We make linear motion units and sell them through dealers, who fit them into small handling and machining cells. They ask for an enclosed, self-supporting linear axis with a driven carriage on top and a follower carriage on one side, 150 a year.

1. Stroke: 950 mm.
2. Load on the top carriage: 250 kg (2,500 N). Thrust 2,000 N, speed 0.6 m/s, used horizontally.
3. Dealers fit a servo motor of 10 Nm and 2,000 rpm, without a gearbox. It sits in line with the travel and needs a 46 h6 spigot, four M6 threads on a 60 mm square, and a plain 12 h6 shaft standing 36 mm out.
4. Held only near its ends, the axis must not slope by more than 5 arcminutes with 2,500 N at its middle.
5. An angle plate ties the two carriages. On top it needs eight M6 threads, 65 mm apart in two rows 60 mm apart. At the side it needs eight M5 fixings, 65 mm apart in two rows 45 mm apart. The side face stands 108 mm from the top pattern's centre line, and its pattern is centred 132.5 mm below the top face.
6. Cell frames take M6 bolts in two rows 30 mm apart. Dealers must be able to fit these to a complete axis.
7. A runaway at full load, speed and thrust must end at either end without metal striking metal.
8. Indoors, 10 to 40 °C, with dust and metal chips. The openings stay covered over the whole travel, and a dealer can change the covers without removing a guide.
9. Routine greasing with the axis closed and the angle plate fitted.
10. At most 1,600 mm long with the shaft, 170 mm wide and 185 mm high, and at most 45 kg, so that two people can lift it.
11. We mill, turn, grind, saw and assemble. Suppliers cast, mould, extrude, cut and bend sheet, weld, coat, and sell motion components.

## Design

**1. The motor chooses the drive.** At 2,000 N, even a 30 mm belt pulley needs 2,000 × 0.015 = 30 Nm, and the motor gives 10. A ball screw of 20 mm lead needs 2,000 × 0.020 / (2π × 0.9) = 7.1 Nm, plus about 1 Nm of drag. It turns at 0.6 / 0.020 = 30 rev/s, or 1,800 rpm. A 10 mm lead would need 3,600 rpm, and a 40 mm lead 14 Nm. The screw also puts the shaft in line with the travel.

**2. Screw above rail, to stay narrow.** Two rails beside the screw would need two 44 mm runner blocks, a 35 mm nut and two 5 mm walls, or 133 mm. With the side guide that makes about 200 mm, against 170 allowed. So one size 20 rail lies under the screw, and the main beam is 80 mm wide. The screw runs 38 mm below the table face. Thrust at that face therefore tips the carriage with 76 Nm, or 630 N on each of two runner blocks 120 mm apart.

The side carriage has its own size 15 rail with two blocks. It isn't driven; the angle plate takes it along. It must take the whole 2,500 N if the plate passes everything to that side. Only friction under its M4 screws then holds the rail in its seat, which is still to be worked out.

**3. A beam of two extrusions.** A steel beam of the same section, about 5,500 mm², would weigh 57 kg alone. Aluminium 6063-T6 weighs about 20 kg. The main profile has two closed cells under the rail for torsion and an open channel above for the carriage. Its second moment is about 5.8 × 10⁶ mm⁴. The end slope is 2,500 × 1,320² / (16 × 70,000 × 5.8 × 10⁶) = 0.00067 rad, or 2.3 arcminutes, without counting the side profile.

One wide extrusion would save a joint, but the side rail's threads would then have to be tapped 38 mm deep behind a 22 mm slot. As a separate profile, it is tapped from its open back. A tongue 7.85 mm wide in an 8 mm groove locates the two, and two rows of seven M5 clamp them. The lower row hides under the side rail. The upper row goes in through plugged holes in the back wall.

**4. A long, thin screw at 1,800 rpm.** With the carriage at the drive end, about 1,165 mm of screw is free. Taking a 17 mm root, a single far bearing gives a whip speed of 15.1 × 10⁷ × 17 / 1,165² = 1,890 rpm. The usual 80% of that is 1,510, which is too low. Two 6901 bearings 50 mm apart hold the end against tilting. I estimate 2,270 rpm, still to be tested.

They slide in their sleeve, because 30 K moves aluminium against steel by 1,320 × 11 × 10⁻⁶ × 30 = 0.44 mm. At the drive end, a preloaded pair of 15 × 35 × 11 screw-support bearings takes the thrust both ways. A threaded retainer clamps their outer rings and is also the motor's spigot. Its pilot stands in the bearings' own bore, so the spigot is centred on the shaft.

**5. Covers that let two carriages through.** Bellows folding to an eighth of the travel would take 950 / 8 = 119 mm at each end of the carriage, where the caps described here take 42, and would trap chips. Instead, a 0.15 mm stainless strip closes each slot, held down by magnetic strips. At each carriage end an acetal ramp lifts it, and one or two rollers under a cap lay it back. It passes through the carriage 5.5 mm above the beam.

This leaves only 3.5 mm of table under the strip. Half the load on each side, 13 mm from the keel, gives 1,250 × 13 / (230 × 3.5² / 6) = 35 MPa there.

**6. Stopping a runaway.** Load, carriages and screw bring about 48 J, and the motor adds 2,000 × 0.020 = 40 J over a 20 mm buffer stroke. A polyurethane ring round the screw at each end, at an estimated 450 N/mm, takes 450 × 20² / 2 = 90 J. The sleeve inside it is the last metal stop, and keeps the cap 3 mm off the end block. The side carriage reaches its own small buffers only then.

**7. Lining up.** A dowel and a diamond pin set each end block's bore to the nut. The main rail lies against a milled flank. The side rail has 0.3 mm each way, and is dialled parallel to it. A shoulder under each carriage lines up its runner blocks. A tenon carries thrust from the carriage body into the table.

**8. Fixing and greasing.** Two base slots take M6 nuts, which enter through 28 × 11 mm windows near each end. Two nipples feed the nut and the top runner blocks. They sit in the table's edge away from the side carriage, as the angle plate would hide them on the other. The nut's own port is on that other side, so its grease groove crosses over between the table screws. The side blocks carry oil cartridges. There are no cables or hoses; motor and switches are the dealer's.

**Making, at 150 a year**
- Both profiles, the top table and the side carriage: extruded 6063-T6, sawn, milled where they mate, anodised. Milled faces have stock in the die.
- End blocks, carriage body and nut cover: milled 6061-T6. The main bores are reached straight from an end.
- Retainer and spacer ring: turned 303 stainless. Stop sleeves: turned 6061-T6.
- Caps and ramps: milled acetal, as a few hundred a year don't repay moulds. Rollers: acetal rod, drilled and parted off.
- Strips and clamp plates: laser cut stainless. Clamp bars and buffer rings: sawn from bar.
- Bought: ball screw with machined ends, rails, runner blocks, bearings, locknut, pins, magnets, side buffers and their spacers, nut key, O-rings, circlips, plugs, nipples and screws.

**Assembly and service**
1. Join the profiles on a flat table; fit rails, plugs and magnetic strips.
2. Build the driven slide with its screw, nut and floating bearings on the bench, and run it on. Slide on the side carriage.
3. Fit the end plate, then the drive block, fixed bearings, spacer, locknut and retainer.
4. Fit the table, thread the strips, and fit the caps with their rollers.
5. Clamp each strip at the drive end, draw it taut with about 40 N by the hook hole at its far end, and clamp it there.

To change a strip, take off its caps and clamps; the guides stay in.

**Check against the brief**
One change named below isn't in the model yet: it still has the softer buffer rings.
- Stroke: met, 950 mm, with 5 mm free beyond each end.
- Load: met in the table for a centred load, at 35 MPa against about 170 at yield. Off-centre loads, the side rail's grip and the tied carriages' limit in roll are to be worked out and tested.
- Thrust and motor: met, about 8 of 10 Nm at 1,800 of 2,000 rpm.
- Speed: to be tested. 80% of the estimated whip speed is 1,816 rpm, barely enough. Before release, the far bearings' play in their sleeve must be worked in; if the speed falls short, the screw must be thicker.
- Slope: met at the temperature of assembly, 2.3 arcminutes, or 2.5 with the beam's own weight, against 5.
- Motor face, angle plate and frame bolts: met. Spigot 46 mm, shaft 12 mm and 36 mm out, four M6 on a 60 mm square. Eight threads on each carriage, 65 mm apart, in rows 60 mm apart on top and 45 mm at the side; side face at 108 mm, its pattern 132.5 mm down. Base slots 30 mm apart.
- Runaway: missed with a usual 10 Nm motor. The ring has 2 J to spare, which a rotor of 2 × 2 / 188² = 0.00011 kg·m² uses up. Most motors of that torque have more, and would bring the carriage onto the metal stop. Before release, the ring must be made stiffer over the same 20 mm, to take 88 J plus the energy of the largest rotor we allow. Its stiffness has to be worked out from that rotor and tested, along with the higher force on carriage, end blocks and the long, thin screw.
- Covers: strip, carriage or cap lies over the slots at every point of travel, but a 1 mm gap stays under the carriage's edges, where the strip is lifted. Chip tightness and strip changing are to be tested.
- Greasing: met for the nut and the top runner blocks, as the nipples are on the edge that the angle plate leaves open. The life of the side cartridges is to be tested.
- Temperature: met for the screw's expansion, 0.44 mm with 2.5 mm free behind its end. The top strip loses its tension 40 / (68 × 0.15 × 190,000 × 6 × 10⁻⁶) = 3.4 K below the temperature at which it is clamped. Whether the magnets then keep it flat, and how far the steel rails bow the aluminium beam, is to be tested. If the magnets don't, the strip needs a sprung clamp; the bow must also be worked out and added to the slope.
- Size: met, 1,426 × 148 × 165 mm against 1,600 × 170 × 185.
- Mass: met, under 40 kg against 45.

The screw can be driven back by the load, so upright use would need a motor brake.

design.py (build123d, millimetres) builds the pieces and their assembly, and ends with product, the parts list, where each made piece names the folder of its shop programs. Its other words: bodies: what moves as one, the first standing still; joins: how the copies of a body hold; joints: a tree, each at 0 in the pose drawn; flexible: thin and springy; stops: copies that meet at the end of a range; couples: gears, screws, belts and cables; order: each copy with the way it comes from, and how far; show: about six seconds of the product at work; bends: pressed aside as the other moves; carries: the load of its use; yearly: how many are made in a year; spec: the ratings, loads, sizes and flows of such a product; tools: tool points with their payload; unit: two parts of one bought reducer or screw; tolerances: datums, sizes and fits that matter, by piece. Part 1 of 2:

FILE: design.py
"""Bridge module: a self-supporting linear axis with ball screw, steel cover strips and a side guide."""
from dataclasses import dataclass
from math import radians, sqrt, tan

from build123d import *


# x runs along the beam, 0 on the motor face; y is 0 on the screw axis; z is 0 on the base.
# Tables, caps, ramps and strips are built with z = 0 on the wall that their strip lies on.

X, Y, Z = Vector(1, 0, 0), Vector(0, 1, 0), Vector(0, 0, 1)
PITCH = {3: 0.5, 4: 0.7, 5: 0.8, 6: 1}
CORE = {3: 2.5, 4: 3.3, 5: 4.2, 6: 5}
CLEAR = {3: 3.4, 4: 4.5, 5: 5.5, 6: 6.6}
DRILL_POINT, FLAT_BOTTOM = 140, 180
LEAD_IN = 0.5
EDGE_R = 0.5
PAST = 10


@dataclass
class Holes:
    """A pattern of like holes. Counterbore, thread and reamed are (diameter, depth) from the mouth; point is the drill's angle."""
    name: str
    at: list
    into: Vector
    d: float
    depth: float
    counterbore: tuple = None
    thread: tuple = None
    reamed: tuple = None
    point: float = DRILL_POINT

    @property
    def tip(self):
        return self.depth + self.d / 2 * tan(radians(90 - self.point / 2))


def tapped(name, at, into, size, depth, counterbore=None):
    return Holes(name, at, into, CORE[size], depth + 2 * PITCH[size], counterbore, thread=(size, depth))


def reamed(name, at, into, d, depth, beyond=1, point=DRILL_POINT):
    return Holes(name, at, into, d - 0.2, depth + beyond, reamed=(d, depth), point=point)


def both(v):
    return (-v, v)


def row(count, pitch):
    return [(k - (count - 1) / 2) * pitch for k in range(count)]


# Travel
STROKE = 950
OVERRUN, BUFFER_STROKE = 5, 20  # past each end of the stroke up to the buffer, and on from there to the metal stop
LEAD = 20
FEED = -LEAD / 360  # of the top carriage for each degree of the right-hand screw
LENGTH = STROKE + 440
BLOCK_T, PLATE_T = 50, 20
PROFILE_L = LENGTH - BLOCK_T - PLATE_T
NEAR_X, FAR_X = -BLOCK_T, PLATE_T - LENGTH
MID_X = (NEAR_X + FAR_X) / 2
TRAVEL = STROKE + 2 * OVERRUN
CRASH_TRAVEL = TRAVEL + 2 * BUFFER_STROKE
END_ROOM = (PROFILE_L - CRASH_TRAVEL) / 2

# Beam
MAIN_W, SIDE_W, BEAM_H = 80, 50, 145
BACK_Y = MAIN_W / 2
FRONT_Y = -BACK_Y - SIDE_W
BEVEL, BEVEL_R = 30, 6
AXIS_Z, SIDE_Z = 127, 32.5
PORT_Y, PORT_LOW, PORT_MID, PORT_TOP = 33, 6, 73, 138
PORT_EDGE, PORT_BEVEL, SIDE_WEB_Z = 5.5, 32.5, 59.5
PORT_THREAD = 19
# Screw ports: y, z and the way that the slit opens
MAIN_PORTS = [(s * PORT_Y, z, 90 + s * lean) for z, lean in ((PORT_LOW, 40), (PORT_MID, 25), (PORT_TOP, 175)) for s in both(1)]
SIDE_PORTS = [(FRONT_Y + PORT_EDGE, PORT_LOW, 40), (FRONT_Y + PORT_EDGE, SIDE_WEB_Z, 50),
              (FRONT_Y + PORT_EDGE, BEAM_H - PORT_BEVEL, -22), (FRONT_Y + PORT_BEVEL, BEAM_H - PORT_EDGE, -68)]

# Sections of the two extrusions
MAIN_WALL, CELL_WALL, SIDE_WALL, RIB_T, FLOOR_T = 5, 8, 4, 8, 11
WEB_LOW, WEB_TOP, HAUNCH_Y, HAUNCH_TOP = 67, 75, 28, 78
LIP_T, LIP_Y, LIP_LOW = 2.5, 30, 133.5
BOSS_W, BOSS_H = 18, 12.5
PORT_BOSS = 5
BASE_SLOT, BASE_SLOT_Y = (6.4, 3, 11, 7.5), 15  # mouth, lip, room, depth
WINDOW_L, WINDOW_R, WINDOW_IN = 28, 3.5, 20  # where slot nuts enter the base slots

# Joints of the beam: a milled tongue and two rows of screws between the profiles, a dowel and a diamond pin at each end block
TONGUE_Z, TONGUE_W, TONGUE_H, TONGUE_PLAY, TONGUE_LEAD = SIDE_WEB_Z, 8, 2.5, 0.15, 0.4
JOIN_X, JOIN_TOP_Z = row(7, 180), 124
PLUG_D, PLUG_L, PLUG_PRESS = 10, 4, 0.15  # in the back wall, where the upper screws go in
END_DOWEL_D, END_DOWEL_L, ROUND_PIN_Z, DIAMOND_PIN_Z = 6, 20, 67.5, 7.5
END_DOWEL_Z = (DIAMOND_PIN_Z, ROUND_PIN_Z)
DIAMOND_SHANK, DIAMOND_HEAD = END_DOWEL_D + 0.02, END_DOWEL_D - 0.01  # p6 and g6, both in H7
DIAMOND_LAND, DIAMOND_FLANK = 1, 30  # width of each land; angle of the flanks to the line through both lands


@dataclass
class Guide:
    """A catalogue ball guide to ISO 12090-1."""
    rail_w: float
    rail_h: float
    screw: int
    hole: float
    counterbore: tuple
    plug: tuple
    height: float
    block_w: float
    body_w: float
    block_l: float
    steel_l: float
    grid: tuple
    thread: tuple


# Guides, each ordered as a set: the rail's holes within a position of 0.3, its two blocks alike within 0.015 in height and side distance
GUIDE_20 = Guide(20, 17.5, 5, 6, (9.5, 8.5), (9.65, 2.5), height=30, block_w=63, body_w=44, block_l=77.5, steel_l=50.5, grid=(40, 53), thread=(6, 10))
GUIDE_15 = Guide(15, 15, 4, 4.5, (7.5, 5.3), (7.65, 1.1), height=24, block_w=34, body_w=34, block_l=61.4, steel_l=39.4, grid=(26, 26), thread=(4, 6))
BLOCK_GROUND, BLOCK_PLAY, CARTRIDGE_L = 4.5, 0.02, 14
RAIL_L, RAIL_HOLES, RAIL_PITCH = 1300, 22, 60
RAIL_X, RAIL_THREAD = row(RAIL_HOLES, RAIL_PITCH), 12.5
RAIL_THREAD_ZONE = 0.2  # position of each rail thread; with 0.3 for the rail's own holes, it fits the 0.5 of room round an M4
SEAT_DEPTH, SEAT_PLAY = 1, 0.3
MAIN_SEAT = (-GUIDE_20.rail_w / 2 - SEAT_PLAY, GUIDE_20.rail_w / 2)  # the rail lies against the +y flank
SIDE_SEAT = [SIDE_Z + z for z in both(GUIDE_15.rail_w / 2 + SEAT_PLAY)]  # room to dial the rail in
SHOULDER_H = 3  # of the datum edge under each carriage, which lines up its two runner blocks
MAIN_RAIL_Z, SIDE_RAIL_Y = WEB_TOP - SEAT_DEPTH, -52
MAIN_BLOCK_X, BLOCK_PORT_X = 60, 30.25
O_RING_BORE, O_RING_CORD, O_RING_RECESS = 4.5, 1.5, 1.2

# Ball screw 20 x 20, and its cylindrical nut, 35 h8 x 30, with a DIN 6885 key
SCREW_D, SCREW_WAY_D = 20, 22
NUT_D, NUT_L, NUT_PLAY, NUT_PORT_D, NUT_PORT_X = 35, 30, 0.03, 1.5, 11.5
KEY_W, KEY_L, KEY_IN_NUT, KEY_PLAY, KEY_ROOM = 5, 12, 2, 0.04, 0.2

# Motor face
BLOCK_H = 163
SHAFT_D, SHAFT_OUT = 12, 36
SPIGOT_D, SPIGOT_H, SPIGOT_AF, SPIGOT_BORE, FLATS_TURN = 46, 6, 41, 26, 26
MOTOR_SQUARE, MOTOR_THREAD = 60, 12
M5_SINK, M4_SINK, NOTCH_ROOM, NOTCH_FLARE = (10, 6), (8, 5), 0.5, 10
PORT_STRAY = 0.5  # room round each end screw, for the tolerance of the extruded ports

# Fixed bearings, a preloaded pair back to back. Rated at 12.5 kN, they last about 3,700 km at full thrust, as the nut does
FIXED_BORE, FIXED_OD, FIXED_W, FIXED_X = 15, 35, 11, -36
FIXED_FRONT = FIXED_X + 2 * FIXED_W
SPACER_OD, SPACER_BORE, SPACER_L = 20, 15.05, 11
LOCKNUT_X, LOCKNUT_OD, LOCKNUT_T, LOCKNUT_PITCH = FIXED_FRONT + SPACER_L, 25, 7, 1
RETAINER_THREAD, RETAINER_PITCH, RETAINER_THREAD_END, BLOCK_THREAD_L = 36, 1.25, -7, 9.5  # so fine that the bearings pass its core
PILOT_D, PILOT_L = FIXED_OD - 0.02, 4.5
RELIEF_D, RELIEF_W = 34.3, 2
FLANGE_GAP = 0.8  # stays open on the narrowest matched pair to ISO 492, so that the retainer always clamps the rings
LOCK_SCREW, LOCK_SCREW_X, SET_SCREW_L = 4, -11.8, 12

# Floating bearings and stops
FLOAT_BORE, FLOAT_OD, FLOAT_W, FLOAT_SHOULDER = 12, 24, 6, 15
FLOAT_JOURNAL = FLOAT_BORE + 0.01  # m5
SCREW_END_X = SHAFT_OUT - (LENGTH + 30)
CLIP_LAND, CLIP_GROOVE_W, CLIP_GROOVE_D, CLIP_T = 1.5, 1.1, 11.5, 1  # DIN 471
FLOAT_SPAN = 50  # the two bearings stand at the ends of their sleeve, and steady the screw against whip
FLOAT_X = [SCREW_END_X + CLIP_LAND + CLIP_GROOVE_W + k * FLOAT_SPAN for k in range(2)]
SLEEVE_OD, SLEEVE_BORE, SLEEVE_SEAT, SLEEVE_PLAY, SLEEVE_IN = 27, 24.02, 28, 0.04, 13
COLLAR_D, COLLAR_T, COLLAR_SEAT = 32, 3, 32.4
PLATE_BORE_DEPTH = 16.5
RING_W, RING_H, RING_R, RING_BORE = 50, 29, 12, 26
BUFFER_D, BUFFER_T, BUFFER_STUD, BUFFER_Y = 10, 10, 10, -79
SPACER_STUD, SPACER_TAPPED = 8, 12

# Cover strips
STRIP_T, STRIP_SLOPE, STRIP_R, CREST_X = 0.15, 15, 40, 2
MAGNET_W, MAGNET_T, MAGNET_IN, MAGNET_GROOVE, MAGNET_PLAY = 4, 1.5, 3, 1.8, 0.4
POCKET_H = 5
POCKET_DEPTH = 12.5  # its floor stops the clamp bar
BAR_W, BAR_T, BAR_SCREW_Y = 12, 4, 20
CLAMP_W, CLAMP_T, CLAMP_R, CLAMP_SCREW_Y = 9, 1, 2, 12.5
TAKE_UP = 2  # of each strip, as it is drawn taut
TAIL_W, TAIL_R = 16, 2  # the top strip's pull tail
HATCH_W, HATCH_Z, HATCH_R = 20, (-2.5, 9.5), 3.5  # in the end plate's outer face, round the pull tail
HOOK_NOTCH_W, HOOK_NOTCH_L, HOOK_PIT = 4, 5, (5, 2)  # over and under the side strip's hook hole
ROLLER_D, ROLLER_BORE, ROLLER_L, PIN_D = 7, 3.1, 24, 3
ROLLER_Z, ROLLER_ROOM = 4.5, 0.5
PIN_GRIP, LUG_LIFT, LUG_BACK, CAP_CORNER_R = 0.08, 3, 5, 1.6
RAMP_L, RAMP_PLAY = 6, 0.02
CHANNEL_UNDER, CHANNEL_OVER, CHANNEL_BESIDE = 1, 2, 1  # room round the lifted strip


@dataclass
class Slot:
    """A slot of the beam, with its strip and the sizes that lead the strip through its carriage."""
    width: float
    strip_w: float
    strip_past: tuple  # into the end plate, into the drive block
    hook: tuple  # diameter of the hook hole, and its distance from the strip's far end
    carriage_x: float
    lift: float
    rollers: int
    roller_x: float
    pin_l: float
    ramp: tuple  # width, z of its underside
    ramp_screw: tuple  # y, z


TOP = Slot(strip_w=68, strip_past=(PLATE_T - 1, BAR_W), carriage_x=-652,
           hook=(4, 4), width=53, lift=5.5, rollers=2, roller_x=20, pin_l=60, ramp=(50, -2), ramp_screw=(20, 1))
SIDE = Slot(strip_w=35, strip_past=(CLAMP_W, CLAMP_W), carriage_x=-684,
            hook=(2, 3), width=22, lift=5.5, rollers=1, roller_x=20, pin_l=32, ramp=(19, -4.5), ramp_screw=(4.5, 0))

# Top table and caps
TABLE_L, TABLE_W, TABLE_H, TABLE_GAP = 230, 78, 20, 1
GRID_X, GRID_Y = row(4, 65), both(30)
LOAD_THREAD, DOWEL_DEPTH = 10, 8  # both end on a flat floor over the strip channel
MARK_Z, MARK_DEPTH = 12.5, 0.3
BOLT_MID, BOLT_PITCH, BOLT_Y, DOWEL_OFF, DOWEL_D = -37, 66.5, 12, 48.5, 8
BOLT_XY = [(BOLT_MID + x, y) for y in both(BOLT_Y) for x in row(3, BOLT_PITCH)]
DOWEL_XY = [(BOLT_MID + s * DOWEL_OFF, s * BOLT_Y) for s in both(1)]
CAM_HOLE_X, CAM_HOLE_Z = 43, 13
NIPPLE_Z, NIPPLE_D, NUT_NIPPLE_X, GUIDE_NIPPLE_X = 3.5, 3.5, -25, 0
NIPPLE_L, NIPPLE_PRESS, INLET_D, INLET_Z = 3, 0.03, 1.8, 2.8
KEEL_W, KEEL_Z, BOLT_SEAT_Z = 48, -1.5, 1.5
TENON_X, TENON_W, TENON_H, TENON_PLAY, TENON_ROOM = (-95, -5), 14, 2.5, 0.04, 0.3  # carries the thrust into the table
RECESS_W, RECESS_UP, RECESS_DOWN, RECESS_R = 16, 2, 1, 4  # in table and body, over the ball nut
CAP_GAP = TABLE_GAP
CAP_L, CAP_H, CAP_FLAT, CAP_NOSE_H = 42, 19.5, 16, 12.5
CAP_STEP_X, CAP_STEP_Z = 35, 4.5
CAP_NOTCH_X, CAP_NOTCH_Y, CAP_NOTCH_Z = (9, 38), 27.5, 10.5
CAP_SCREW_Y, CAP_SCREW_Z = 33, 15

# Carriage body, z = 0 on the runner blocks
BODY_Z = MAIN_RAIL_Z + GUIDE_20.height
STOP_X = 110  # the faces that meet the buffers
COVER_T, COVER_H, COVER_R, COVER_SCREW_Y, COVER_SCREW_Z, COVER_SEAT = 8, 32, 3, 18.5, 11, 3.6
COVER_GAP = 0.3
NUT_X = STOP_X - COVER_T - NUT_L
BODY_X, BODY_W, BODY_FOOT, BODY_NECK_W, SCALLOP_D = (-STOP_X, NUT_X + NUT_L - COVER_GAP), 68, 8, KEEL_W, 11
BODY_H, BODY_AXIS = BEAM_H + KEEL_Z - BODY_Z, AXIS_Z - BODY_Z
GREASE_D, GROOVE_W, GROOVE_DEPTH, GREASE_PLUG_L = 3, 2.5, 1.5, 6
NUT_INLET_Y, NUT_FEED_Y, GUIDE_FEED_Y = 15, -18, 20  # the inlets lie toward the edge that the angle plate leaves open, the nut's port on the other side
NUT_FEED = [(NUT_NIPPLE_X, NUT_INLET_Y), (BOLT_MID + BOLT_PITCH, 4), (MAIN_BLOCK_X, NUT_FEED_Y), (NUT_X + NUT_PORT_X, NUT_FEED_Y)]
GUIDE_FEED = [(x, GUIDE_FEED_Y) for x in both(MAIN_BLOCK_X - BLOCK_PORT_X)]  # fed at its middle, so that both blocks get the same dose

# Side carriage and caps
SIDE_TABLE_W, SIDE_TABLE_H = 60, 18
TABLE_SLOT, TABLE_SLOT_Y = (5.5, 1.8, 9, 6), 22.5
SIDE_BLOCK_X, ACCESS_D, SIDE_DOWEL_X = 72, 7.5, 25
SIDE_NECK_W, SIDE_FOOT_W, SIDE_FOOT_TOP, SIDE_SEAT_Z = 17, 40, -5, -9
SIDE_FOOT_Z = FRONT_Y - SIDE_RAIL_Y + GUIDE_15.height
SIDE_CAP_L, SIDE_CAP_W, SIDE_CAP_H, SIDE_CAP_BEVEL, SIDE_CAP_FLANK = 26, 57, 13, 4, 8
SIDE_NOTCH_X, SIDE_NOTCH_Y = 20, 19
SIDE_CAP_SCREW_Y, SIDE_CAP_SCREW_Z = 23.5, 6


# ---------------------------------------------------------------- features

def outline(corners):
    """A sketch through corners (u, v) or (u, v, radius)."""
    with BuildSketch() as sketch:
        with BuildLine():
            Polyline(*[c[:2] for c in corners], close=True)
        make_face()
        for u, v, radius in (c for c in corners if len(c) > 2 and c[2]):
            fillet(sketch.vertices().sort_by_distance((u, v, 0))[0], radius)
    return sketch.sketch


def symmetric(half):
    return half + [(-c[0], *c[1:]) for c in reversed(half)]


def eased(corners, radius=EDGE_R):
    return [c if len(c) > 2 else (*c, radius) for c in corners]


def box_corners(u0, u1, v0, v1, radius=0):
    return [(u0, v0, radius), (u1, v0, radius), (u1, v1, radius), (u0, v1, radius)]


def t_slot(mouth, lip, room, depth):
    """Corners of a T-slot whose mouth lies at the origin and opens toward +v."""
    return symmetric([(room / 2, -depth, EDGE_R), (room / 2, -lip, 0.3), (mouth / 2, -lip, 0.3), (mouth / 2, 2)])


def prism(corners, plane, start, end, mode=Mode.ADD):
    """Extrudes an outline along a plane's normal."""
    extrude(plane.offset(start) * outline(corners), amount=abs(end - start), dir=plane.z_dir * (end - start), mode=mode)


def turned(profile):
    """A solid of revolution about z, through (radius, z)."""
    with BuildPart() as part:
        revolve(Plane.XZ * outline(profile), Axis.Z)
    return part.part


def toward(point, way):
    return Plane(point, z_dir=way).location


def drill(*patterns):
    for holes in patterns:
        profile, depth = [(0, 0)], 0
        for d, end in filter(None, (holes.counterbore, holes.thread, holes.reamed, (holes.d, holes.depth))):
            profile, depth = profile + [(d / 2, depth), (d / 2, end)], end
        tool = turned([*dict.fromkeys(profile), (0, holes.tip)])
        with Locations(*[toward(point, holes.into) for point in holes.at]):
            add(tool, mode=Mode.SUBTRACT)


def screw_ports(ports, size):
    for y, z, way in ports:
        with Locations(Pos(y, z) * Rot(0, 0, way)):
            Circle(CORE[size] / 2, mode=Mode.SUBTRACT)
            Rectangle(PORT_BOSS + 3, CORE[size] / 2, align=(Align.MIN, Align.CENTER), mode=Mode.SUBTRACT)


# ---------------------------------------------------------------- beam

def port_threads(ports, size):
    return [tapped("screw ports", [(s * PROFILE_L / 2, y, z) for y, z, _ in ports], X * -s, size, PORT_THREAD) for s in both(1)]


MAIN_END_HOLES = port_threads(MAIN_PORTS, 5)
SIDE_END_HOLES = port_threads(SIDE_PORTS, 4)

# Tapped and drilled along the beam
MAIN_RAIL_HOLES = tapped("rail screws", [(x, 0, MAIN_RAIL_Z) for x in RAIL_X], -Z, GUIDE_20.screw, RAIL_THREAD)
MAIN_JOIN_HOLES = [tapped("lower joining screws", [(x, -BACK_Y, SIDE_Z) for x in JOIN_X], Y, 5, BOSS_H + 2),
                   Holes("upper joining screws", [(x, -BACK_Y, JOIN_TOP_Z) for x in JOIN_X], Y, CLEAR[5], MAIN_WALL + 0.5)]
ACCESS_HOLES = reamed("plugged ways in for the upper joining screws", [(x, BACK_Y, JOIN_TOP_Z) for x in JOIN_X], -Y, PLUG_D, MAIN_WALL + 0.5, 0)
MAIN_DOWEL_HOLES = [reamed("end dowels", [(s * PROFILE_L / 2, 0, z) for z in END_DOWEL_Z], X * -s, END_DOWEL_D, END_DOWEL_L / 2 + 2, 0) for s in both(1)]
PAD_T = -BACK_Y - SIDE_RAIL_Y
SIDE_BACK_HOLES = [tapped("rail screws", [(x, -BACK_Y, SIDE_Z) for x in RAIL_X], -Y, GUIDE_15.screw, PAD_T + SEAT_DEPTH + 1.5),
                   tapped("upper joining screws", [(x, -BACK_Y, JOIN_TOP_Z) for x in JOIN_X], -Y, 5, BOSS_H + 2)]
SIDE_JOIN_HOLES = Holes("lower joining screws", [(x, SIDE_RAIL_Y, SIDE_Z) for x in JOIN_X], Y, CLEAR[5], PAD_T + 0.5, counterbore=M5_SINK)

TONGUE_GROOVE, GROOVE_FLOOR = [TONGUE_Z + z for z in both(TONGUE_W / 2)], TONGUE_H + 0.5 - BACK_Y
WINDOWS = [box_corners(x - WINDOW_L / 2, x + WINDOW_L / 2, y - BASE_SLOT[2] / 2, y + BASE_SLOT[2] / 2, WINDOW_R)
           for x in both((PROFILE_L - WINDOW_L) / 2 - WINDOW_IN) for y in both(BASE_SLOT_Y)]
WINDOW_DEPTH = BASE_SLOT[1] + 0.5


def main_section(stock=0):
    """An open channel for screw and rail, over two closed cells that carry the torsion. The extrusion has stock to mill on its joining face."""
    inside, boss, boss_low = BACK_Y - MAIN_WALL, BOSS_W / 2, MAIN_RAIL_Z - BOSS_H
    shell = eased([(BACK_Y, 0, 1), (BACK_Y, BEAM_H), (TOP.width / 2, BEAM_H), (TOP.width / 2, BEAM_H - LIP_T, 2), (LIP_Y, LIP_LOW),
                   (inside, LIP_LOW), (inside, HAUNCH_TOP, 1.5), (HAUNCH_Y, HAUNCH_TOP, 1), (HAUNCH_Y - 3, WEB_TOP, 2)])
    cell = eased([(RIB_T / 2, FLOOR_T), (BACK_Y - CELL_WALL, FLOOR_T), (BACK_Y - CELL_WALL, WEB_LOW),
                  (boss, WEB_LOW), (boss, boss_low), (RIB_T / 2, boss_low)], 2)
    with BuildSketch() as section:
        add(outline(symmetric(shell)))
        add(outline(box_corners(-BACK_Y - stock, 2 - BACK_Y, 0, BEAM_H, stock)))
        for s in both(1):
            add(outline([(s * y, z, r) for y, z, r in cell]), mode=Mode.SUBTRACT)
        add(outline(box_corners(1 - BACK_Y, BOSS_H - BACK_Y, SIDE_Z - boss, SIDE_Z + boss, 2)))
        with Locations(*[Pos(y, 0) * Rot(0, 0, 180) for y in both(BASE_SLOT_Y)]):
            add(outline(t_slot(*BASE_SLOT)), mode=Mode.SUBTRACT)  # for M6 slot nuts 10 x 4, up to 20 long, or DIN 562 M6 nuts
        with Locations(*[(y, BEAM_H) for y in both(TOP.strip_w / 2 - MAGNET_IN)]):
            Rectangle(MAGNET_W + MAGNET_PLAY, 2 * MAGNET_GROOVE, mode=Mode.SUBTRACT)
        screw_ports(MAIN_PORTS, 5)
    return section.sketch


def make_main_profile():
    with BuildPart() as part:
        extrude(Plane.YZ * main_section(), amount=PROFILE_L / 2, both=True)
        prism(box_corners(*MAIN_SEAT, MAIN_RAIL_Z, WEB_TOP + 1), Plane.YZ, *both(PROFILE_L / 2), Mode.SUBTRACT)
        prism(box_corners(-BACK_Y, GROOVE_FLOOR, *TONGUE_GROOVE), Plane.YZ, *both(PROFILE_L / 2), Mode.SUBTRACT)
        for window in WINDOWS:
            prism(window, Plane.XY, 0, WINDOW_DEPTH, Mode.SUBTRACT)
        drill(MAIN_RAIL_HOLES, *MAIN_JOIN_HOLES, ACCESS_HOLES, *MAIN_DOWEL_HOLES, *MAIN_END_HOLES)
    return part.part


def side_section(stock=0):
    """A room for the side guide, under a closed cell that follows the bevel. The extrusion has stock to mill on its joining face and tongue."""
    joint, tongue = stock - BACK_Y, (TONGUE_W - TONGUE_PLAY) / 2 + stock
    outer, inner, top = FRONT_Y + SIDE_WALL, -BACK_Y - SIDE_WALL, BEAM_H - SIDE_WALL
    boss, seat = FRONT_Y + PORT_EDGE + PORT_BOSS, SIDE_RAIL_Y - SEAT_DEPTH
    bevel, pad, lip = BEVEL - SIDE_WALL * (1 - tan(radians(22.5))), GUIDE_15.rail_w / 2 + 3, SIDE.width / 2
    web_low, web_top = SIDE_WEB_Z - SIDE_WALL / 2, SIDE_WEB_Z + SIDE_WALL / 2
    shell = eased([(FRONT_Y, SIDE_Z - lip), (FRONT_Y, 0, 1), (joint, 0, stock), (joint, BEAM_H, stock), (FRONT_Y + BEVEL, BEAM_H, BEVEL_R),
                   (FRONT_Y, BEAM_H - BEVEL, BEVEL_R), (FRONT_Y, SIDE_Z + lip), (outer, SIDE_Z + lip)])
    room = eased([(outer, SIDE_WEB_Z - PORT_BOSS - 1), (boss, SIDE_WEB_Z - PORT_BOSS - 1), (boss + 5, web_low), (inner, web_low),
                  (inner, SIDE_Z + pad), (seat, SIDE_Z + pad), (seat, SIDE_Z - pad), (inner, SIDE_Z - pad), (inner, SIDE_WALL),
                  (boss + 3, SIDE_WALL), (boss - 4, PORT_LOW + PORT_BOSS), (outer, PORT_LOW + PORT_BOSS), (outer, SIDE_Z - lip, EDGE_R)], 1)
    cell = eased([(inner, web_top), (inner, top), (outer + bevel, top), (outer, top - bevel), (outer, SIDE_WEB_Z + PORT_BOSS + 2), (boss, web_top)], 2)
    with BuildSketch() as section:
        add(outline(shell + room))
        add(outline(cell), mode=Mode.SUBTRACT)
        with Locations(*[port[:2] for port in SIDE_PORTS[2:]]):
            Circle(PORT_BOSS - 0.5)
        add(outline(box_corners(-BACK_Y - BOSS_H, -BACK_Y - 1, JOIN_TOP_Z - PORT_BOSS - 2, JOIN_TOP_Z + PORT_BOSS + 2, 2)))
        add(outline(box_corners(inner + 1, TONGUE_H - BACK_Y, TONGUE_Z - tongue, TONGUE_Z + tongue, stock)))
        with Locations(*[(FRONT_Y, SIDE_Z + z) for z in both(SIDE.strip_w / 2 - MAGNET_IN)]):
            Rectangle(2 * MAGNET_GROOVE, MAGNET_W + MAGNET_PLAY, mode=Mode.SUBTRACT)
        screw_ports(SIDE_PORTS, 4)
    return section.sketch


def make_side_profile():
    with BuildPart() as part:
        extrude(Plane.YZ * side_section(), amount=PROFILE_L / 2, both=True)
        chamfer(part.edges().filter_by(Axis.X).group_by(Axis.Y)[-1], TONGUE_LEAD)
        prism(box_corners(SIDE_RAIL_Y - SEAT_DEPTH - 1, SIDE_RAIL_Y, *SIDE_SEAT), Plane.YZ, *both(PROFILE_L / 2), Mode.SUBTRACT)
        drill(SIDE_JOIN_HOLES, *SIDE_BACK_HOLES, *SIDE_END_HOLES)
    return part.part


# ---------------------------------------------------------------- end blocks, x = 0 on the profiles

END_OUTLINE = [(FRONT_Y, 0, 1), (BACK_Y, 0, 1), (BACK_Y, BLOCK_H), (-BACK_Y, BLOCK_H), (-BACK_Y, BEAM_H),
               (FRONT_Y + BEVEL, BEAM_H, BEVEL_R), (FRONT_Y, BEAM_H - BEVEL, BEVEL_R)]


def end_notches():
    """The three screws along the base sit in open notches, which flare downward: (corners, depth)."""
    notches = []
    for y, (d, depth), sides in ((FRONT_Y + PORT_EDGE, M4_SINK, (PAST, 0)), (-PORT_Y, M5_SINK, (0, 0)), (PORT_Y, M5_SINK, (0, PAST))):
        r = d / 2 + NOTCH_ROOM
        top = r * tan(radians(45 - NOTCH_FLARE / 2))
        foot = top + (PORT_LOW + r + PAST) * tan(radians(NOTCH_FLARE))
        y0, y1 = y - sides[0], y + sides[1]
        notches.append(([(y0 - foot, -PAST, d / 2), (y1 + foot, -PAST, d / 2), (y1 + top, PORT_LOW + r, d / 2), (y0 - top, PORT_LOW + r, d / 2)], depth))
    return notches


def end_screw_holes(face):
    into = -X if face > 0 else X
    return [Holes(f"M{size} fixing screws", [(face, y, z) for y, z, _ in ports], into, size + 2 * PORT_STRAY, abs(face) + 0.5, counterbore=sink)
            for ports, size, sink in ((MAIN_PORTS, 5, M5_SINK), (SIDE_PORTS, 4, M4_SINK))]


def end_inner_holes(way):
    return [tapped("buffer spacer", [(0, BUFFER_Y, SIDE_Z)], X * way, 4, SPACER_STUD + 2),
            reamed("end dowels", [(0, 0, z) for z in END_DOWEL_Z], X * way, END_DOWEL_D, END_DOWEL_L / 2, 0.5, FLAT_BOTTOM)]


def end_clamp_holes(way):
    return [tapped("clamp bar screws", [(way * BAR_W / 2, y, BLOCK_H) for y in both(BAR_SCREW_Y)], -Z, 5, BLOCK_H - BEAM_H - POCKET_H + 2),
            tapped("clamp plate screws", [(way * CLAMP_W / 2, FRONT_Y, SIDE_Z + z) for z in both(CLAMP_SCREW_Y)], Y, 3, 8)]


def end_features(face):
    """What the drive block and the end plate share; face is the x of the outer face."""
    way = 1 if face > 0 else -1
    prism(END_OUTLINE, Plane.YZ, 0, face)
    for corners, depth in end_notches():
        prism(corners, Plane.YZ, face, face - way * depth, Mode.SUBTRACT)
    with BuildSketch(Plane.YZ) as pocket:
        with Locations((0, BEAM_H + POCKET_H / 2)):
            SlotCenterToCenter(TOP.strip_w + 1, POCKET_H)
    extrude(pocket.sketch, amount=POCKET_DEPTH, dir=X * way, mode=Mode.SUBTRACT)
    seat_bore((0, 0, AXIS_Z), X * way, COLLAR_SEAT, COLLAR_T)
    seat_bore((way * COLLAR_T, 0, AXIS_Z), X * way, SLEEVE_SEAT, PLATE_BORE_DEPTH - COLLAR_T)
    drill(*end_screw_holes(face), *end_inner_holes(way), *end_clamp_holes(way))


def seat_bore(at, into, d, depth):
    """A bored seat with its lead-in."""
    tool = turned([(0, 0), (d / 2 + LEAD_IN, 0), (d / 2, LEAD_IN), (d / 2, depth), (0, depth)])
    with Locations(toward(at, into)):
        add(tool, mode=Mode.SUBTRACT)


MOTOR_HOLES = tapped("motor holes", [(BLOCK_T, y, AXIS_Z + z) for y in both(MOTOR_SQUARE / 2) for z in both(MOTOR_SQUARE / 2)], -X, 6, MOTOR_THREAD)
LOCK_HOLE = tapped("retainer set screw", [(BLOCK_T + LOCK_SCREW_X, BACK_Y, AXIS_Z)], -Y, LOCK_SCREW, BACK_Y - FIXED_OD / 2 + 2, (CLEAR[LOCK_SCREW], 10))
HATCH, HATCH_FLOOR = box_corners(*both(HATCH_W / 2), *(BEAM_H + z for z in HATCH_Z), HATCH_R), -BAR_W
HOOK_PIT_HOLE = Holes("room for the hook's point", [(SIDE.hook[1] - CLAMP_W, FRONT_Y, SIDE_Z)], Y, *HOOK_PIT)


def make_drive_block():
    """One bore takes the fixed bearings and the retainer's pilot, and is the core of the retainer's thread."""
    with BuildPart() as part:
        end_features(BLOCK_T)
        seat_bore((BLOCK_T, 0, AXIS_Z), -X, FIXED_OD, -FIXED_X)
        seat_bore((BLOCK_T, 0, AXIS_Z), -X, RETAINER_THREAD, BLOCK_THREAD_L)
        drill(MOTOR_HOLES, LOCK_HOLE)
    return part.part


def make_end_plate():
    """Both strips are drawn taut at this end."""
    with BuildPart() as part:
        end_features(-PLATE_T)
        prism(HATCH, Plane.YZ, -PLATE_T, HATCH_FLOOR, Mode.SUBTRACT)
        drill(HOOK_PIT_HOLE)
    return part.part


# ---------------------------------------------------------------- turned pieces, as (radius, z) along the outside and the bore

PILOT_END, THREAD_START = FIXED_FRONT + PILOT_L, RETAINER_THREAD_END - LEAD_IN
RETAINER_RELIEFS = [(PILOT_END, THREAD_START), (FLANGE_GAP - RELIEF_W, FLANGE_GAP)]
RETAINER_OUTSIDE = [(PILOT_D / 2 - 0.3, FIXED_FRONT), (PILOT_D / 2, FIXED_FRONT + 0.3), (PILOT_D / 2, THREAD_START),
                    (RETAINER_THREAD / 2, RETAINER_THREAD_END), (RETAINER_THREAD / 2, FLANGE_GAP), (SPIGOT_D / 2 - 0.3, FLANGE_GAP),
                    (SPIGOT_D / 2, FLANGE_GAP + 0.3), (SPIGOT_D / 2, SPIGOT_H - LEAD_IN), (SPIGOT_D / 2 - LEAD_IN, SPIGOT_H)]
RETAINER_BORE = [(SPIGOT_BORE / 2 + 1, FIXED_FRONT), (SPIGOT_BORE / 2, FIXED_FRONT + 1), (SPIGOT_BORE / 2, SPIGOT_H - 0.3), (SPIGOT_BORE / 2 + 0.3, SPIGOT_H)]


def make_retainer():
    """Clamps the fixed bearings' outer rings, and is the motor mount's 46 h6 spigot. Its pilot centres it in their bore."""
    with BuildPart() as part:
        revolve(Plane.XZ * outline(RETAINER_OUTSIDE + RETAINER_BORE[::-1]), Axis.Z)
        for relief in RETAINER_RELIEFS:
            revolve(Plane.XZ * outline(box_corners(RELIEF_D / 2, SPIGOT_D / 2, *relief)), Axis.Z, mode=Mode.SUBTRACT)
        Box(2 * SPIGOT_D, SPIGOT_AF, 2 * BLOCK_T, mode=Mode.INTERSECT)
    return part.part


def make_spacer_ring():
    with BuildPart() as part:
        with BuildSketch():
            Circle(SPACER_OD / 2)
            Circle(SPACER_BORE / 2, mode=Mode.SUBTRACT)
        extrude(amount=SPACER_L)
    return part.part


SLEEVE_L = END_ROOM - STOP_X
RING_L = SLEEVE_L + BUFFER_STROKE
SIDE_SPACER_L = END_ROOM - TABLE_L / 2 - BUFFER_T
SLEEVE_R = (SLEEVE_SEAT - SLEEVE_PLAY) / 2
SLEEVE_OUTSIDE = [(SLEEVE_R - 0.4, -SLEEVE_IN), (SLEEVE_R, 1 - SLEEVE_IN), (SLEEVE_R, -COLLAR_T), (COLLAR_D / 2, -COLLAR_T), (COLLAR_D / 2, 0),
                  (SLEEVE_OD / 2, 0), (SLEEVE_OD / 2, SLEEVE_L - 1), (SLEEVE_OD / 2 - 0.3, SLEEVE_L)]
SLEEVE_INSIDE = [(SLEEVE_BORE / 2 + 0.3, -SLEEVE_IN), (SLEEVE_BORE / 2, 0.3 - SLEEVE_IN), (SLEEVE_BORE / 2, SLEEVE_L - 0.3),
                 (SLEEVE_BORE / 2 + 0.3, SLEEVE_L)]


def make_stop_sleeve():
    """Guides a buffer ring, and is the metal stop that holds the carriage's cap 3 off the end block.
    The one in the end plate also houses the floating bearings."""
    with BuildPart() as part:
        revolve(Plane.XZ * outline(SLEEVE_OUTSIDE + SLEEVE_INSIDE[::-1]), Axis.Z)
    return part.part


def make_buffer_ring():
    """Polyurethane of 95 Shore A, drawn unstretched; oval, so that it bulges clear of the strip. At about 450 N/mm it takes 90 J
    before the metal stop: the rated load brings 48 J at 0.6 m/s, and a motor that still gives full thrust another 40."""
    with BuildPart() as part:
        with BuildSketch():
            RectangleRounded(RING_W, RING_H, RING_R)
            Circle(RING_BORE / 2, mode=Mode.SUBTRACT)
        extrude(amount=RING_L)
    return part.part


def make_roller():
    with BuildPart() as part:
        with BuildSketch():
            Circle(ROLLER_D / 2)
            Circle(ROLLER_BORE / 2, mode=Mode.SUBTRACT)
        extrude(amount=ROLLER_L)
    return part.part


# ---------------------------------------------------------------- top carriage

def block_grid(guide, centres):
    return [(c + x, y) for y in both(guide.grid[1] / 2) for c in centres for x in both(guide.grid[0] / 2)]


def tenon(play=0):
    return box_corners(TENON_X[0] + play / 2, TENON_X[1] - play / 2, *both((TENON_W - play) / 2), TENON_W / 2 - 1)


FOOT_XY = block_grid(GUIDE_20, both(MAIN_BLOCK_X))
COVER_SCREWS = [(y, z) for y in both(COVER_SCREW_Y) for z in both(COVER_SCREW_Z)]
RECESS = box_corners(NUT_X - RECESS_R, NUT_X + NUT_L + RECESS_R, *both(RECESS_W / 2), RECESS_R)
KEYWAY_X, KEYWAY_TO = NUT_X + 4, NUT_D / 2 - KEY_IN_NUT + KEY_W + KEY_ROOM
KEYWAY = box_corners(*both((KEY_W + KEY_PLAY) / 2), BODY_AXIS - KEYWAY_TO, BODY_AXIS)
BODY_UNDER_HOLES = [Holes("grease outlets", [(x, 0, 0) for x, _ in GUIDE_FEED], Z, GREASE_D, BODY_FOOT - 2),
                    Holes("run-out of the keyway", [(KEYWAY_X, 0, 0)], Z, KEY_W + 1, BODY_FOOT)]
BODY_TOP_HOLES = [Holes("runner block screws", [(x, y, BODY_H) for x, y in FOOT_XY], -Z, CLEAR[6], BODY_H + 0.5, counterbore=(SCALLOP_D, BODY_H - BODY_FOOT)),
                  tapped("table screws", [(x, y, BODY_H) for x, y in BOLT_XY], -Z, 5, 8.5),
                  Holes("grease ways to the runner blocks", [(x, y, BODY_H) for x, y in GUIDE_FEED], -Z, GREASE_D, BODY_H - BODY_FOOT / 2 - 1),
                  Holes("grease way to the ball nut", [(*NUT_FEED[-1], BODY_H)], -Z, GREASE_D, BODY_H - BODY_AXIS + NUT_PORT_D)]
BODY_END_HOLES = tapped("nut cover screws", [(BODY_X[1], y, BODY_AXIS + z) for y, z in COVER_SCREWS], -X, 4, 9.5)
BODY_CROSS_HOLES = Holes("cross ways for grease", [(x, BODY_W / 2, BODY_FOOT / 2) for x, _ in GUIDE_FEED], -Y, CORE[4], BODY_W / 2,
                         thread=(4, GREASE_PLUG_L + 1.5))


def make_carriage_body():
    """Stands on two runner blocks, which lie against its shoulder; holds the keyed ball nut in its end, and leads grease to all three."""
    with BuildPart() as part:
        with BuildSketch(Plane.YZ.offset(BODY_X[0])):
            Rectangle(BODY_W, BODY_FOOT, align=(Align.CENTER, Align.MIN))
            Rectangle(BODY_NECK_W, BODY_H, align=(Align.CENTER, Align.MIN))
            add(outline(box_corners(GUIDE_20.block_w / 2, BODY_W / 2, -SHOULDER_H, 0)))
            with Locations((0, BODY_AXIS)):
                Circle(SCREW_WAY_D / 2, mode=Mode.SUBTRACT)
        extrude(amount=BODY_X[1] - BODY_X[0])
        seat_bore((BODY_X[1], 0, BODY_AXIS), -X, NUT_D, BODY_X[1] - NUT_X)
        prism(KEYWAY, Plane.YZ, KEYWAY_X, BODY_X[1], Mode.SUBTRACT)
        prism(RECESS, Plane.XY, BODY_H - RECESS_DOWN, BODY_H, Mode.SUBTRACT)
        prism(tenon(), Plane.XY, BODY_H - TENON_H - TENON_ROOM, BODY_H, Mode.SUBTRACT)
        with BuildSketch(Plane.XY.offset(BODY_H)):
            for start, end in (*zip(NUT_FEED, NUT_FEED[1:]), GUIDE_FEED):
                SlotCenterPoint((Vector(start) + Vector(end)) / 2, end, GROOVE_W)
        extrude(amount=-GROOVE_DEPTH, mode=Mode.SUBTRACT)
        drill(*BODY_UNDER_HOLES, *BODY_TOP_HOLES, BODY_END_HOLES, BODY_CROSS_HOLES)
    return part.part


COVER_PLAN = box_corners(*both(BODY_NECK_W / 2), *both(COVER_H / 2), COVER_R)
COVER_HOLES = [Holes("cover screws", [(x, y, 0) for x, y in COVER_SCREWS], Z, CLEAR[4], COVER_T + 0.3),
               Holes("way for the screw", [(0, 0, 0)], Z, SCREW_WAY_D, COVER_T + 0.3)]
COVER_SINKS = Holes("counterbores", [(x, y, COVER_T) for x, y in COVER_SCREWS], -Z, M4_SINK[0], COVER_T - COVER_SEAT, point=FLAT_BOTTOM)


def make_nut_cover():
    """Clamps the ball nut against the floor of its seat. Its screws are sunk, as its face meets the buffer."""
    with BuildPart() as part:
        prism(COVER_PLAN, Plane.XY, 0, COVER_T)
        drill(*COVER_HOLES, COVER_SINKS)
    return part.part


def strip_channel(slot):
    return box_corners(*both(slot.strip_w / 2 + CHANNEL_BESIDE), slot.lift - CHANNEL_UNDER, slot.lift + CHANNEL_OVER, 1)


def carriage_end_holes(slot, cap_screw, size, depth):
    return [tapped(name, [(s * TABLE_L / 2, v, z) for v in both(y)], X * -s, d, deep) for s in both(1)
            for name, (y, z), d, deep in (("cap screws", cap_screw, size, depth), ("ramp screws", slot.ramp_screw, 3, 7))]


def load_dowels(places, face):
    return reamed("holes for the load's ISO 2338 dowels", [(x, y, face) for x, y in places], -Z, DOWEL_D, DOWEL_DEPTH, 0.5, FLAT_BOTTOM)


TABLE_TOP_HOLES = [Holes("load holes", [(x, y, TABLE_H) for y in GRID_Y for x in GRID_X], -Z, CORE[6], LOAD_THREAD + 1.5 * PITCH[6],
                         thread=(6, LOAD_THREAD), point=FLAT_BOTTOM),
                   Holes("body screws", [(x, y, TABLE_H) for x, y in BOLT_XY], -Z, CLEAR[5], TABLE_H - KEEL_Z + 0.5,
                         counterbore=(M5_SINK[0], TABLE_H - BOLT_SEAT_Z)),
                   load_dowels(DOWEL_XY, TABLE_H)]
GREASE_INLETS = [NUT_FEED[0], (GUIDE_NIPPLE_X, GUIDE_FEED_Y)]
TABLE_KEEL_HOLES = Holes("grease outlets", [(x, y, KEEL_Z) for x, y in GREASE_INLETS], Z, GROOVE_W, INLET_Z - KEEL_Z)
NIPPLE_SEATS = reamed("nipple seats", [(x, TABLE_W / 2, NIPPLE_Z) for x, _ in GREASE_INLETS], -Y, NIPPLE_D, NIPPLE_L, 0)
TABLE_EDGE_HOLES = [tapped("switch cam holes", [(x, -TABLE_W / 2, CAM_HOLE_Z) for x in both(CAM_HOLE_X)], Y, 3, 6),
                    *[Holes("grease inlet", [(x, TABLE_W / 2, INLET_Z)], -Y, INLET_D, TABLE_W / 2 - y + 0.5) for x, y in GREASE_INLETS],
                    *carriage_end_holes(TOP, (CAP_SCREW_Y, CAP_SCREW_Z), 4, 9)]


def table_section(stock=0, keel=KEEL_Z):
    """The extrusion has stock to mill on its top, and a deeper keel from which the tenon is cut."""
    edge = TABLE_W / 2
    with BuildSketch() as section:
        add(outline(symmetric([(KEEL_W / 2, keel, stock), (KEEL_W / 2, TABLE_GAP, EDGE_R), (edge, TABLE_GAP, EDGE_R), (edge, MARK_Z - MARK_DEPTH),
                               (edge - MARK_DEPTH, MARK_Z), (edge, MARK_Z + MARK_DEPTH), (edge, TABLE_H + stock, stock)])))
        add(outline(strip_channel(TOP)), mode=Mode.SUBTRACT)
    return section.sketch


def make_top_table():
    with BuildPart() as part:
        extrude(Plane.YZ * table_section(), amount=TABLE_L / 2, both=True)
        prism(tenon(TENON_PLAY), Plane.XY, KEEL_Z - TENON_H, KEEL_Z)
        prism(RECESS, Plane.XY, KEEL_Z, KEEL_Z + RECESS_UP, Mode.SUBTRACT)
        drill(*TABLE_TOP_HOLES, TABLE_KEEL_HOLES, NIPPLE_SEATS, *TABLE_EDGE_HOLES)
    return part.part


# ---------------------------------------------------------------- side carriage

SIDE_BOLT_XY = block_grid(GUIDE_15, both(SIDE_BLOCK_X))
SIDE_TOP_HOLES = [Holes("runner block screws", [(x, y, SIDE_TABLE_H) for x, y in SIDE_BOLT_XY], -Z, CLEAR[4], SIDE_TABLE_H - SIDE_FOOT_Z + 0.5,
                        counterbore=(ACCESS_D, SIDE_TABLE_H - SIDE_SEAT_Z)),
                  load_dowels([(s * SIDE_DOWEL_X, s * GUIDE_15.grid[1] / 2) for s in both(1)], SIDE_TABLE_H),
                  tapped("load holes", [(x, y, SIDE_TABLE_H - TABLE_SLOT[3]) for y in both(TABLE_SLOT_Y) for x in GRID_X], -Z, 5, 13)]
SIDE_EDGE_HOLES = carriage_end_holes(SIDE, (SIDE_CAP_SCREW_Y, SIDE_CAP_SCREW_Z), 3, 7)


def side_carriage_section(stock=0):
    """Table, neck and foot in one extrusion, with stock to mill on its face, its foot and the shoulder for the runner blocks."""
    foot, neck, edge = SIDE_FOOT_W / 2, SIDE_NECK_W / 2, SIDE_TABLE_W / 2
    with BuildSketch() as section:
        add(outline(symmetric(eased([(foot, SIDE_FOOT_Z - stock, stock), (foot, SIDE_FOOT_TOP), (neck, SIDE_FOOT_TOP), (neck, TABLE_GAP),
                                     (edge, TABLE_GAP), (edge, SIDE_TABLE_H + stock, stock)]))))
        add(outline(box_corners(GUIDE_15.block_w / 2 - stock, foot, SIDE_FOOT_Z - SHOULDER_H, SIDE_FOOT_Z + 2, EDGE_R)))
        add(outline(strip_channel(SIDE)), mode=Mode.SUBTRACT)
        with Locations(*[(y, SIDE_TABLE_H) for y in both(TABLE_SLOT_Y)]):
            add(outline(t_slot(*TABLE_SLOT)), mode=Mode.SUBTRACT)  # for DIN 562 M5 nuts
    return section.sketch


def make_side_carriage():
    with BuildPart() as part:
        extrude(Plane.YZ * side_carriage_section(), amount=TABLE_L / 2, both=True)
        drill(*SIDE_TOP_HOLES, *SIDE_EDGE_HOLES)
    return part.part


# ---------------------------------------------------------------- strip deflectors, x = 0 on the carriage's end

def cap_pockets(slot):
    """The rooms under a cap, as (name, corners, height): strip tunnel, relief under the pin's lugs, roller bay."""
    half, lugs, bay = slot.strip_w / 2 + CHANNEL_BESIDE, slot.roller_x - LUG_BACK, ROLLER_D / 2 + ROLLER_ROOM
    front, roof = slot.roller_x + bay, max(slot.lift + 1, ROLLER_Z + bay)
    return [("strip tunnel", box_corners(-PAST / 2, lugs, *both(half), CAP_CORNER_R), roof),
            ("strip relief", box_corners(lugs - PAST / 2, slot.roller_x + PIN_D, *both(half), CAP_CORNER_R), LUG_LIFT),
            ("roller bay", box_corners(lugs - PAST / 2, front, *both(slot.rollers * ROLLER_L / 2 + ROLLER_ROOM), CAP_CORNER_R), roof)]


def hollow_cap(slot):
    """The taut strip holds the pin on the floor of its slot with about 20 N; the slot's grip only keeps it while the cap is off."""
    for _, corners, height in cap_pockets(slot):
        prism(corners, Plane.XY, 0, height, Mode.SUBTRACT)
    with BuildSketch() as pin_slot:
        with Locations((slot.roller_x, 0)):
            SlotCenterToCenter(slot.pin_l, PIN_D - PIN_GRIP, rotation=90)
    extrude(pin_slot.sketch, amount=ROLLER_Z + PIN_D / 2, mode=Mode.SUBTRACT)


CAP_HOLES = Holes("cap screws", [(0, y, CAP_SCREW_Z) for y in both(CAP_SCREW_Y)], X, CLEAR[4], CAP_NOTCH_X[0] + 1)
SIDE_CAP_HOLES = Holes("cap screws", [(0, y, SIDE_CAP_SCREW_Z) for y in both(SIDE_CAP_SCREW_Y)], X, CLEAR[3], SIDE_NOTCH_X + 1)
CAP_NOTCHES = [box_corners(*CAP_NOTCH_X, s * CAP_NOTCH_Y, s * (TABLE_W / 2 + PAST / 2), CAP_CORNER_R) for s in both(1)]
SIDE_CAP_PLAN = [(x, y, r) for y, x, r in symmetric([(SIDE_CAP_W / 2, 0, 0), (SIDE_CAP_W / 2, SIDE_NOTCH_X, 0),
                                                     (SIDE_NOTCH_Y, SIDE_NOTCH_X, CAP_CORNER_R), (SIDE_NOTCH_Y, SIDE_CAP_L, 0)])]


def make_top_cap():
    """Covers the rising strip and carries the rollers that lay it back."""
    with BuildPart() as part:
        with BuildSketch(Plane.XZ):
            Polygon((0, CAP_GAP), (CAP_STEP_X, CAP_GAP), (CAP_STEP_X, CAP_STEP_Z), (CAP_L, CAP_STEP_Z), (CAP_L, CAP_NOSE_H),
                    (CAP_FLAT, CAP_H), (0, CAP_H), align=None)
        extrude(amount=TABLE_W / 2, both=True)
        for notch in CAP_NOTCHES:
            prism(notch, Plane.XY, CAP_NOTCH_Z, CAP_H, Mode.SUBTRACT)
        hollow_cap(TOP)
        drill(CAP_HOLES)
    return part.part


def make_side_cap():
    with BuildPart() as part:
        prism(SIDE_CAP_PLAN, Plane.XY, CAP_GAP, SIDE_CAP_H)
        chamfer(part.edges().group_by(Axis.X)[-1].sort_by(Axis.Z)[-1], SIDE_CAP_BEVEL)
        section = symmetric([(SIDE_CAP_W / 2, 0), (SIDE_CAP_W / 2, SIDE_CAP_H - SIDE_CAP_FLANK), (SIDE_CAP_W / 2 - SIDE_CAP_FLANK, SIDE_CAP_H)])
        prism(section, Plane.YZ, 0, SIDE_CAP_L, Mode.INTERSECT)
        hollow_cap(SIDE)
        drill(SIDE_CAP_HOLES)
    return part.part


SLOPE = radians(STRIP_SLOPE)
CREST_START = CREST_X - STRIP_R * tan(SLOPE / 2)


def ramp_holes(slot):
    y, z = slot.ramp_screw
    return Holes("ramp screws", [(RAMP_L, v, z) for v in both(y)], -X, CLEAR[3], RAMP_L + 0.5)

def ramp(slot):
    """A block with a round crest, which lifts the strip off its magnets."""
    (width, low), crest = slot.ramp, slot.lift - RAMP_PLAY
    side = [(-PAST, low), (PAST, low), (PAST, crest - (PAST - CREST_X) * tan(SLOPE)), (CREST_X, crest, STRIP_R), (-PAST, crest)]
    with BuildPart() as part:
        prism(side, Plane.XZ, *both(width / 2))
        prism(box_corners(0, RAMP_L, *both(width)), Plane.XY, *both(PAST), Mode.INTERSECT)
        drill(ramp_holes(slot))
    return part.part


def make_top_ramp():
    return ramp(TOP)


def make_side_ramp():
    return ramp(SIDE)


# ---------------------------------------------------------------- cover strips, x = 0 under the carriage's middle

def strip_path(slot):
    """Corners (x, z) of the strip's underside. The hump is elastic and travels with the carriage."""
    crest = TABLE_L / 2 + CREST_X
    foot = crest + slot.lift / tan(SLOPE)
    return [(FAR_X - slot.strip_past[0] - slot.carriage_x, 0), (-foot, 0), (-crest, slot.lift), (crest, slot.lift), (foot, 0),
            (NEAR_X + slot.strip_past[1] - slot.carriage_x, 0)]


def strip_edge(slot):
    shift = STRIP_T * tan(SLOPE / 2)
    under = (0, STRIP_R + STRIP_T, STRIP_R, STRIP_R, STRIP_R + STRIP_T, 0)
    over = (0, STRIP_R, STRIP_R + STRIP_T, STRIP_R + STRIP_T, STRIP_R, 0)
    return ([(x, z, r) for (x, z), r in zip(strip_path(slot), under)]
            + [(x + s * shift, z + STRIP_T, r) for (x, z), r, s in zip(strip_path(slot), over, (0, -1, -1, 1, 1, 0))][::-1])


def strip_blank(slot, start, end):
    """The outline and the holes (x, y, d, length of slot) of a strip that runs from start, its far end, to end."""
    half, hook = slot.strip_w / 2, (start + slot.hook[1], 0, slot.hook[0], 0)
    if slot is SIDE:
        slots = [(x, y, CLEAR[3], TAKE_UP) for x in (start + CLAMP_W / 2, end - CLAMP_W / 2) for y in both(CLAMP_SCREW_Y)]
        return box_corners(start, end, -half, half, CLAMP_R), [hook, *slots]
    shoulder = start + slot.strip_past[0] - POCKET_DEPTH + TAKE_UP
    side = [(half, end, 0), (half, shoulder, 0), (TAIL_W / 2, shoulder, TAIL_R / 2), (TAIL_W / 2, start, TAIL_R)]
    return [(x, y, r) for y, x, r in symmetric(side)], [hook]


def strip(slot):
    plan, holes = strip_blank(slot, strip_path(slot)[0][0], strip_path(slot)[-1][0])
    with BuildPart() as part:
        prism(strip_edge(slot), Plane.XZ, *both(slot.strip_w / 2))
        prism(plan, Plane.XY, -PAST, PAST, Mode.INTERSECT)
        with BuildSketch():
            for x, y, d, length in holes:
                with Locations((x, y)):
                    if length:
                        SlotCenterToCenter(length, d)
                    else:
                        Circle(d / 2)
        extrude(amount=CLAMP_T, both=True, mode=Mode.SUBTRACT)
    return part.part


def make_top_strip():
    return strip(TOP)


def make_side_strip():
    return strip(SIDE)


def make_clamp_bar():
    with BuildPart() as part:
        Box(BAR_W, TOP.strip_w, BAR_T)
    return part.part


CLAMP_PLAN = box_corners(*both(CLAMP_W / 2), *both(SIDE.strip_w / 2), CLAMP_R)
NOTCHED_PLAN = CLAMP_PLAN + [(x, y, r) for y, x, r in symmetric([(HOOK_NOTCH_W / 2, -CLAMP_W / 2, 0), (HOOK_NOTCH_W / 2, HOOK_NOTCH_L - CLAMP_W / 2, 1)])]


def clamp_plate(plan):
    with BuildPart() as part:
        with BuildSketch():
            add(outline(plan))
            with Locations(*[(0, y) for y in both(CLAMP_SCREW_Y)]):
                Circle(CLEAR[3] / 2, mode=Mode.SUBTRACT)
        extrude(amount=CLAMP_T)
    return part.part


def make_clamp_plate():
    return clamp_plate(CLAMP_PLAN)


def make_notched_clamp_plate():
    """Leaves the side strip's hook hole free while its screws are tightened."""
    return clamp_plate(NOTCHED_PLAN)


# ---------------------------------------------------------------- bought parts, to their catalogue sizes

ON_BASE = (Align.CENTER, Align.CENTER, Align.MIN)


def socket_screw(d, length, head, key, key_depth):
    tip = min(0.12 * d, 0.6)
    with BuildPart() as part:
        revolve(Plane.XZ * outline([(0, -length), (d / 2 - tip, -length), (d / 2, tip - length), (d / 2, 0), *head]), Axis.Z)
        with BuildSketch(Plane.XY.offset(head[-1][1])):
            RegularPolygon(key / 2, 6, major_radius=False)
        extrude(amount=-key_depth, mode=Mode.SUBTRACT)
    return part.part


def make_cap_screw(d, length):
    r, key = {3: (2.75, 2.5), 4: (3.5, 3), 5: (4.25, 4), 6: (5, 5)}[d]
    return socket_screw(d, length, [(r, 0), (r, 0.9 * d), (r - 0.1 * d, d), (0, d)], key, 0.55 * d)


def make_button_screw(d, length):
    r, h = 0.95 * d, 0.55 * d
    return socket_screw(d, length, [(r, 0), (r, 0.15 * h), (0.8 * r, 0.7 * h, 0.7 * d), (0.45 * r, h), (0, h)], {3: 2, 4: 2.5, 5: 3}[d], 0.6 * h)


def make_set_screw(d, length):
    return socket_screw(d, length, [(0, 0)], d / 2, 0.4 * length)


def make_dowel(d, length):
    with BuildPart() as part:
        Cylinder(d / 2, length, align=ON_BASE)
        chamfer(part.edges().filter_by(GeomType.CIRCLE), d / 10)
    return part.part


def make_diamond_pin():
    """A round shank, and a head ground to a diamond. Its two lands clock the end block, and leave the distance to the round dowel free."""
    shank, head, land, middle = DIAMOND_SHANK / 2, DIAMOND_HEAD / 2, DIAMOND_LAND / 2, END_DOWEL_L / 2
    root = sqrt(head * head - land * land)
    tip, crest = root + land / tan(radians(DIAMOND_FLANK)), land + root * tan(radians(DIAMOND_FLANK))
    profile = [(0, 0), (shank - LEAD_IN, 0), (shank, LEAD_IN), (shank, middle), (head, middle),
               (head, END_DOWEL_L - LEAD_IN), (head - LEAD_IN, END_DOWEL_L), (0, END_DOWEL_L)]
    with BuildPart() as part:
        revolve(Plane.XZ * outline(profile), Axis.Z)
        with BuildSketch(Plane.XY.offset(middle)):
            Circle(END_DOWEL_D)
            Polygon((tip, 0), (0, crest), (-tip, 0), (0, -crest), align=None, mode=Mode.SUBTRACT)
        extrude(amount=middle, mode=Mode.SUBTRACT)
    return part.part


def rail_corners(guide, play=0):
    half, top, waist = guide.rail_w / 2 + play, guide.rail_h, guide.rail_w / 8
    return symmetric([(half, 0), (half, top - 6 - 2 * waist), (half - waist, top - 6 - waist), (half - waist, top - 4 - waist),
                      (half, top - 4), (half, top - 2 + play), (half - 2, top + play)])


def make_rail(guide):
    with BuildPart() as part:
        prism(rail_corners(guide), Plane.YZ, *both(RAIL_L / 2))
        chamfer(part.edges().filter_by(Plane.YZ), LEAD_IN)
        with Locations(*[(x, 0, guide.rail_h) for x in RAIL_X]):
            CounterBoreHole(guide.hole / 2, guide.counterbore[0] / 2, guide.counterbore[1])
    return part.part


def make_rail_plug(guide):
    """Its six ribs are crushed in the rail's counterbore."""
    (over_ribs, height), rib = guide.plug, 0.6
    with BuildPart() as part:
        with BuildSketch():
            Circle(guide.counterbore[0] / 2)
            with PolarLocations((over_ribs - rib) / 2, 6):
                Rectangle(rib, rib)
        extrude(amount=-height)
    return part.part


def make_access_plug():
    r = (PLUG_D + PLUG_PRESS) / 2
    return turned([(0, -PLUG_L), (r - LEAD_IN, -PLUG_L), (r, 2 * LEAD_IN - PLUG_L), (r, 0), (0, 0)])


def block_threads(guide):
    return tapped("carriage screws", [(x, y, guide.height) for x, y in block_grid(guide, [0])], -Z, *guide.thread)


TOP_PORT = Holes("grease port", [(BLOCK_PORT_X, 0, GUIDE_20.height)], -Z, 2, 4, counterbore=(O_RING_BORE + 2 * O_RING_CORD, O_RING_RECESS))
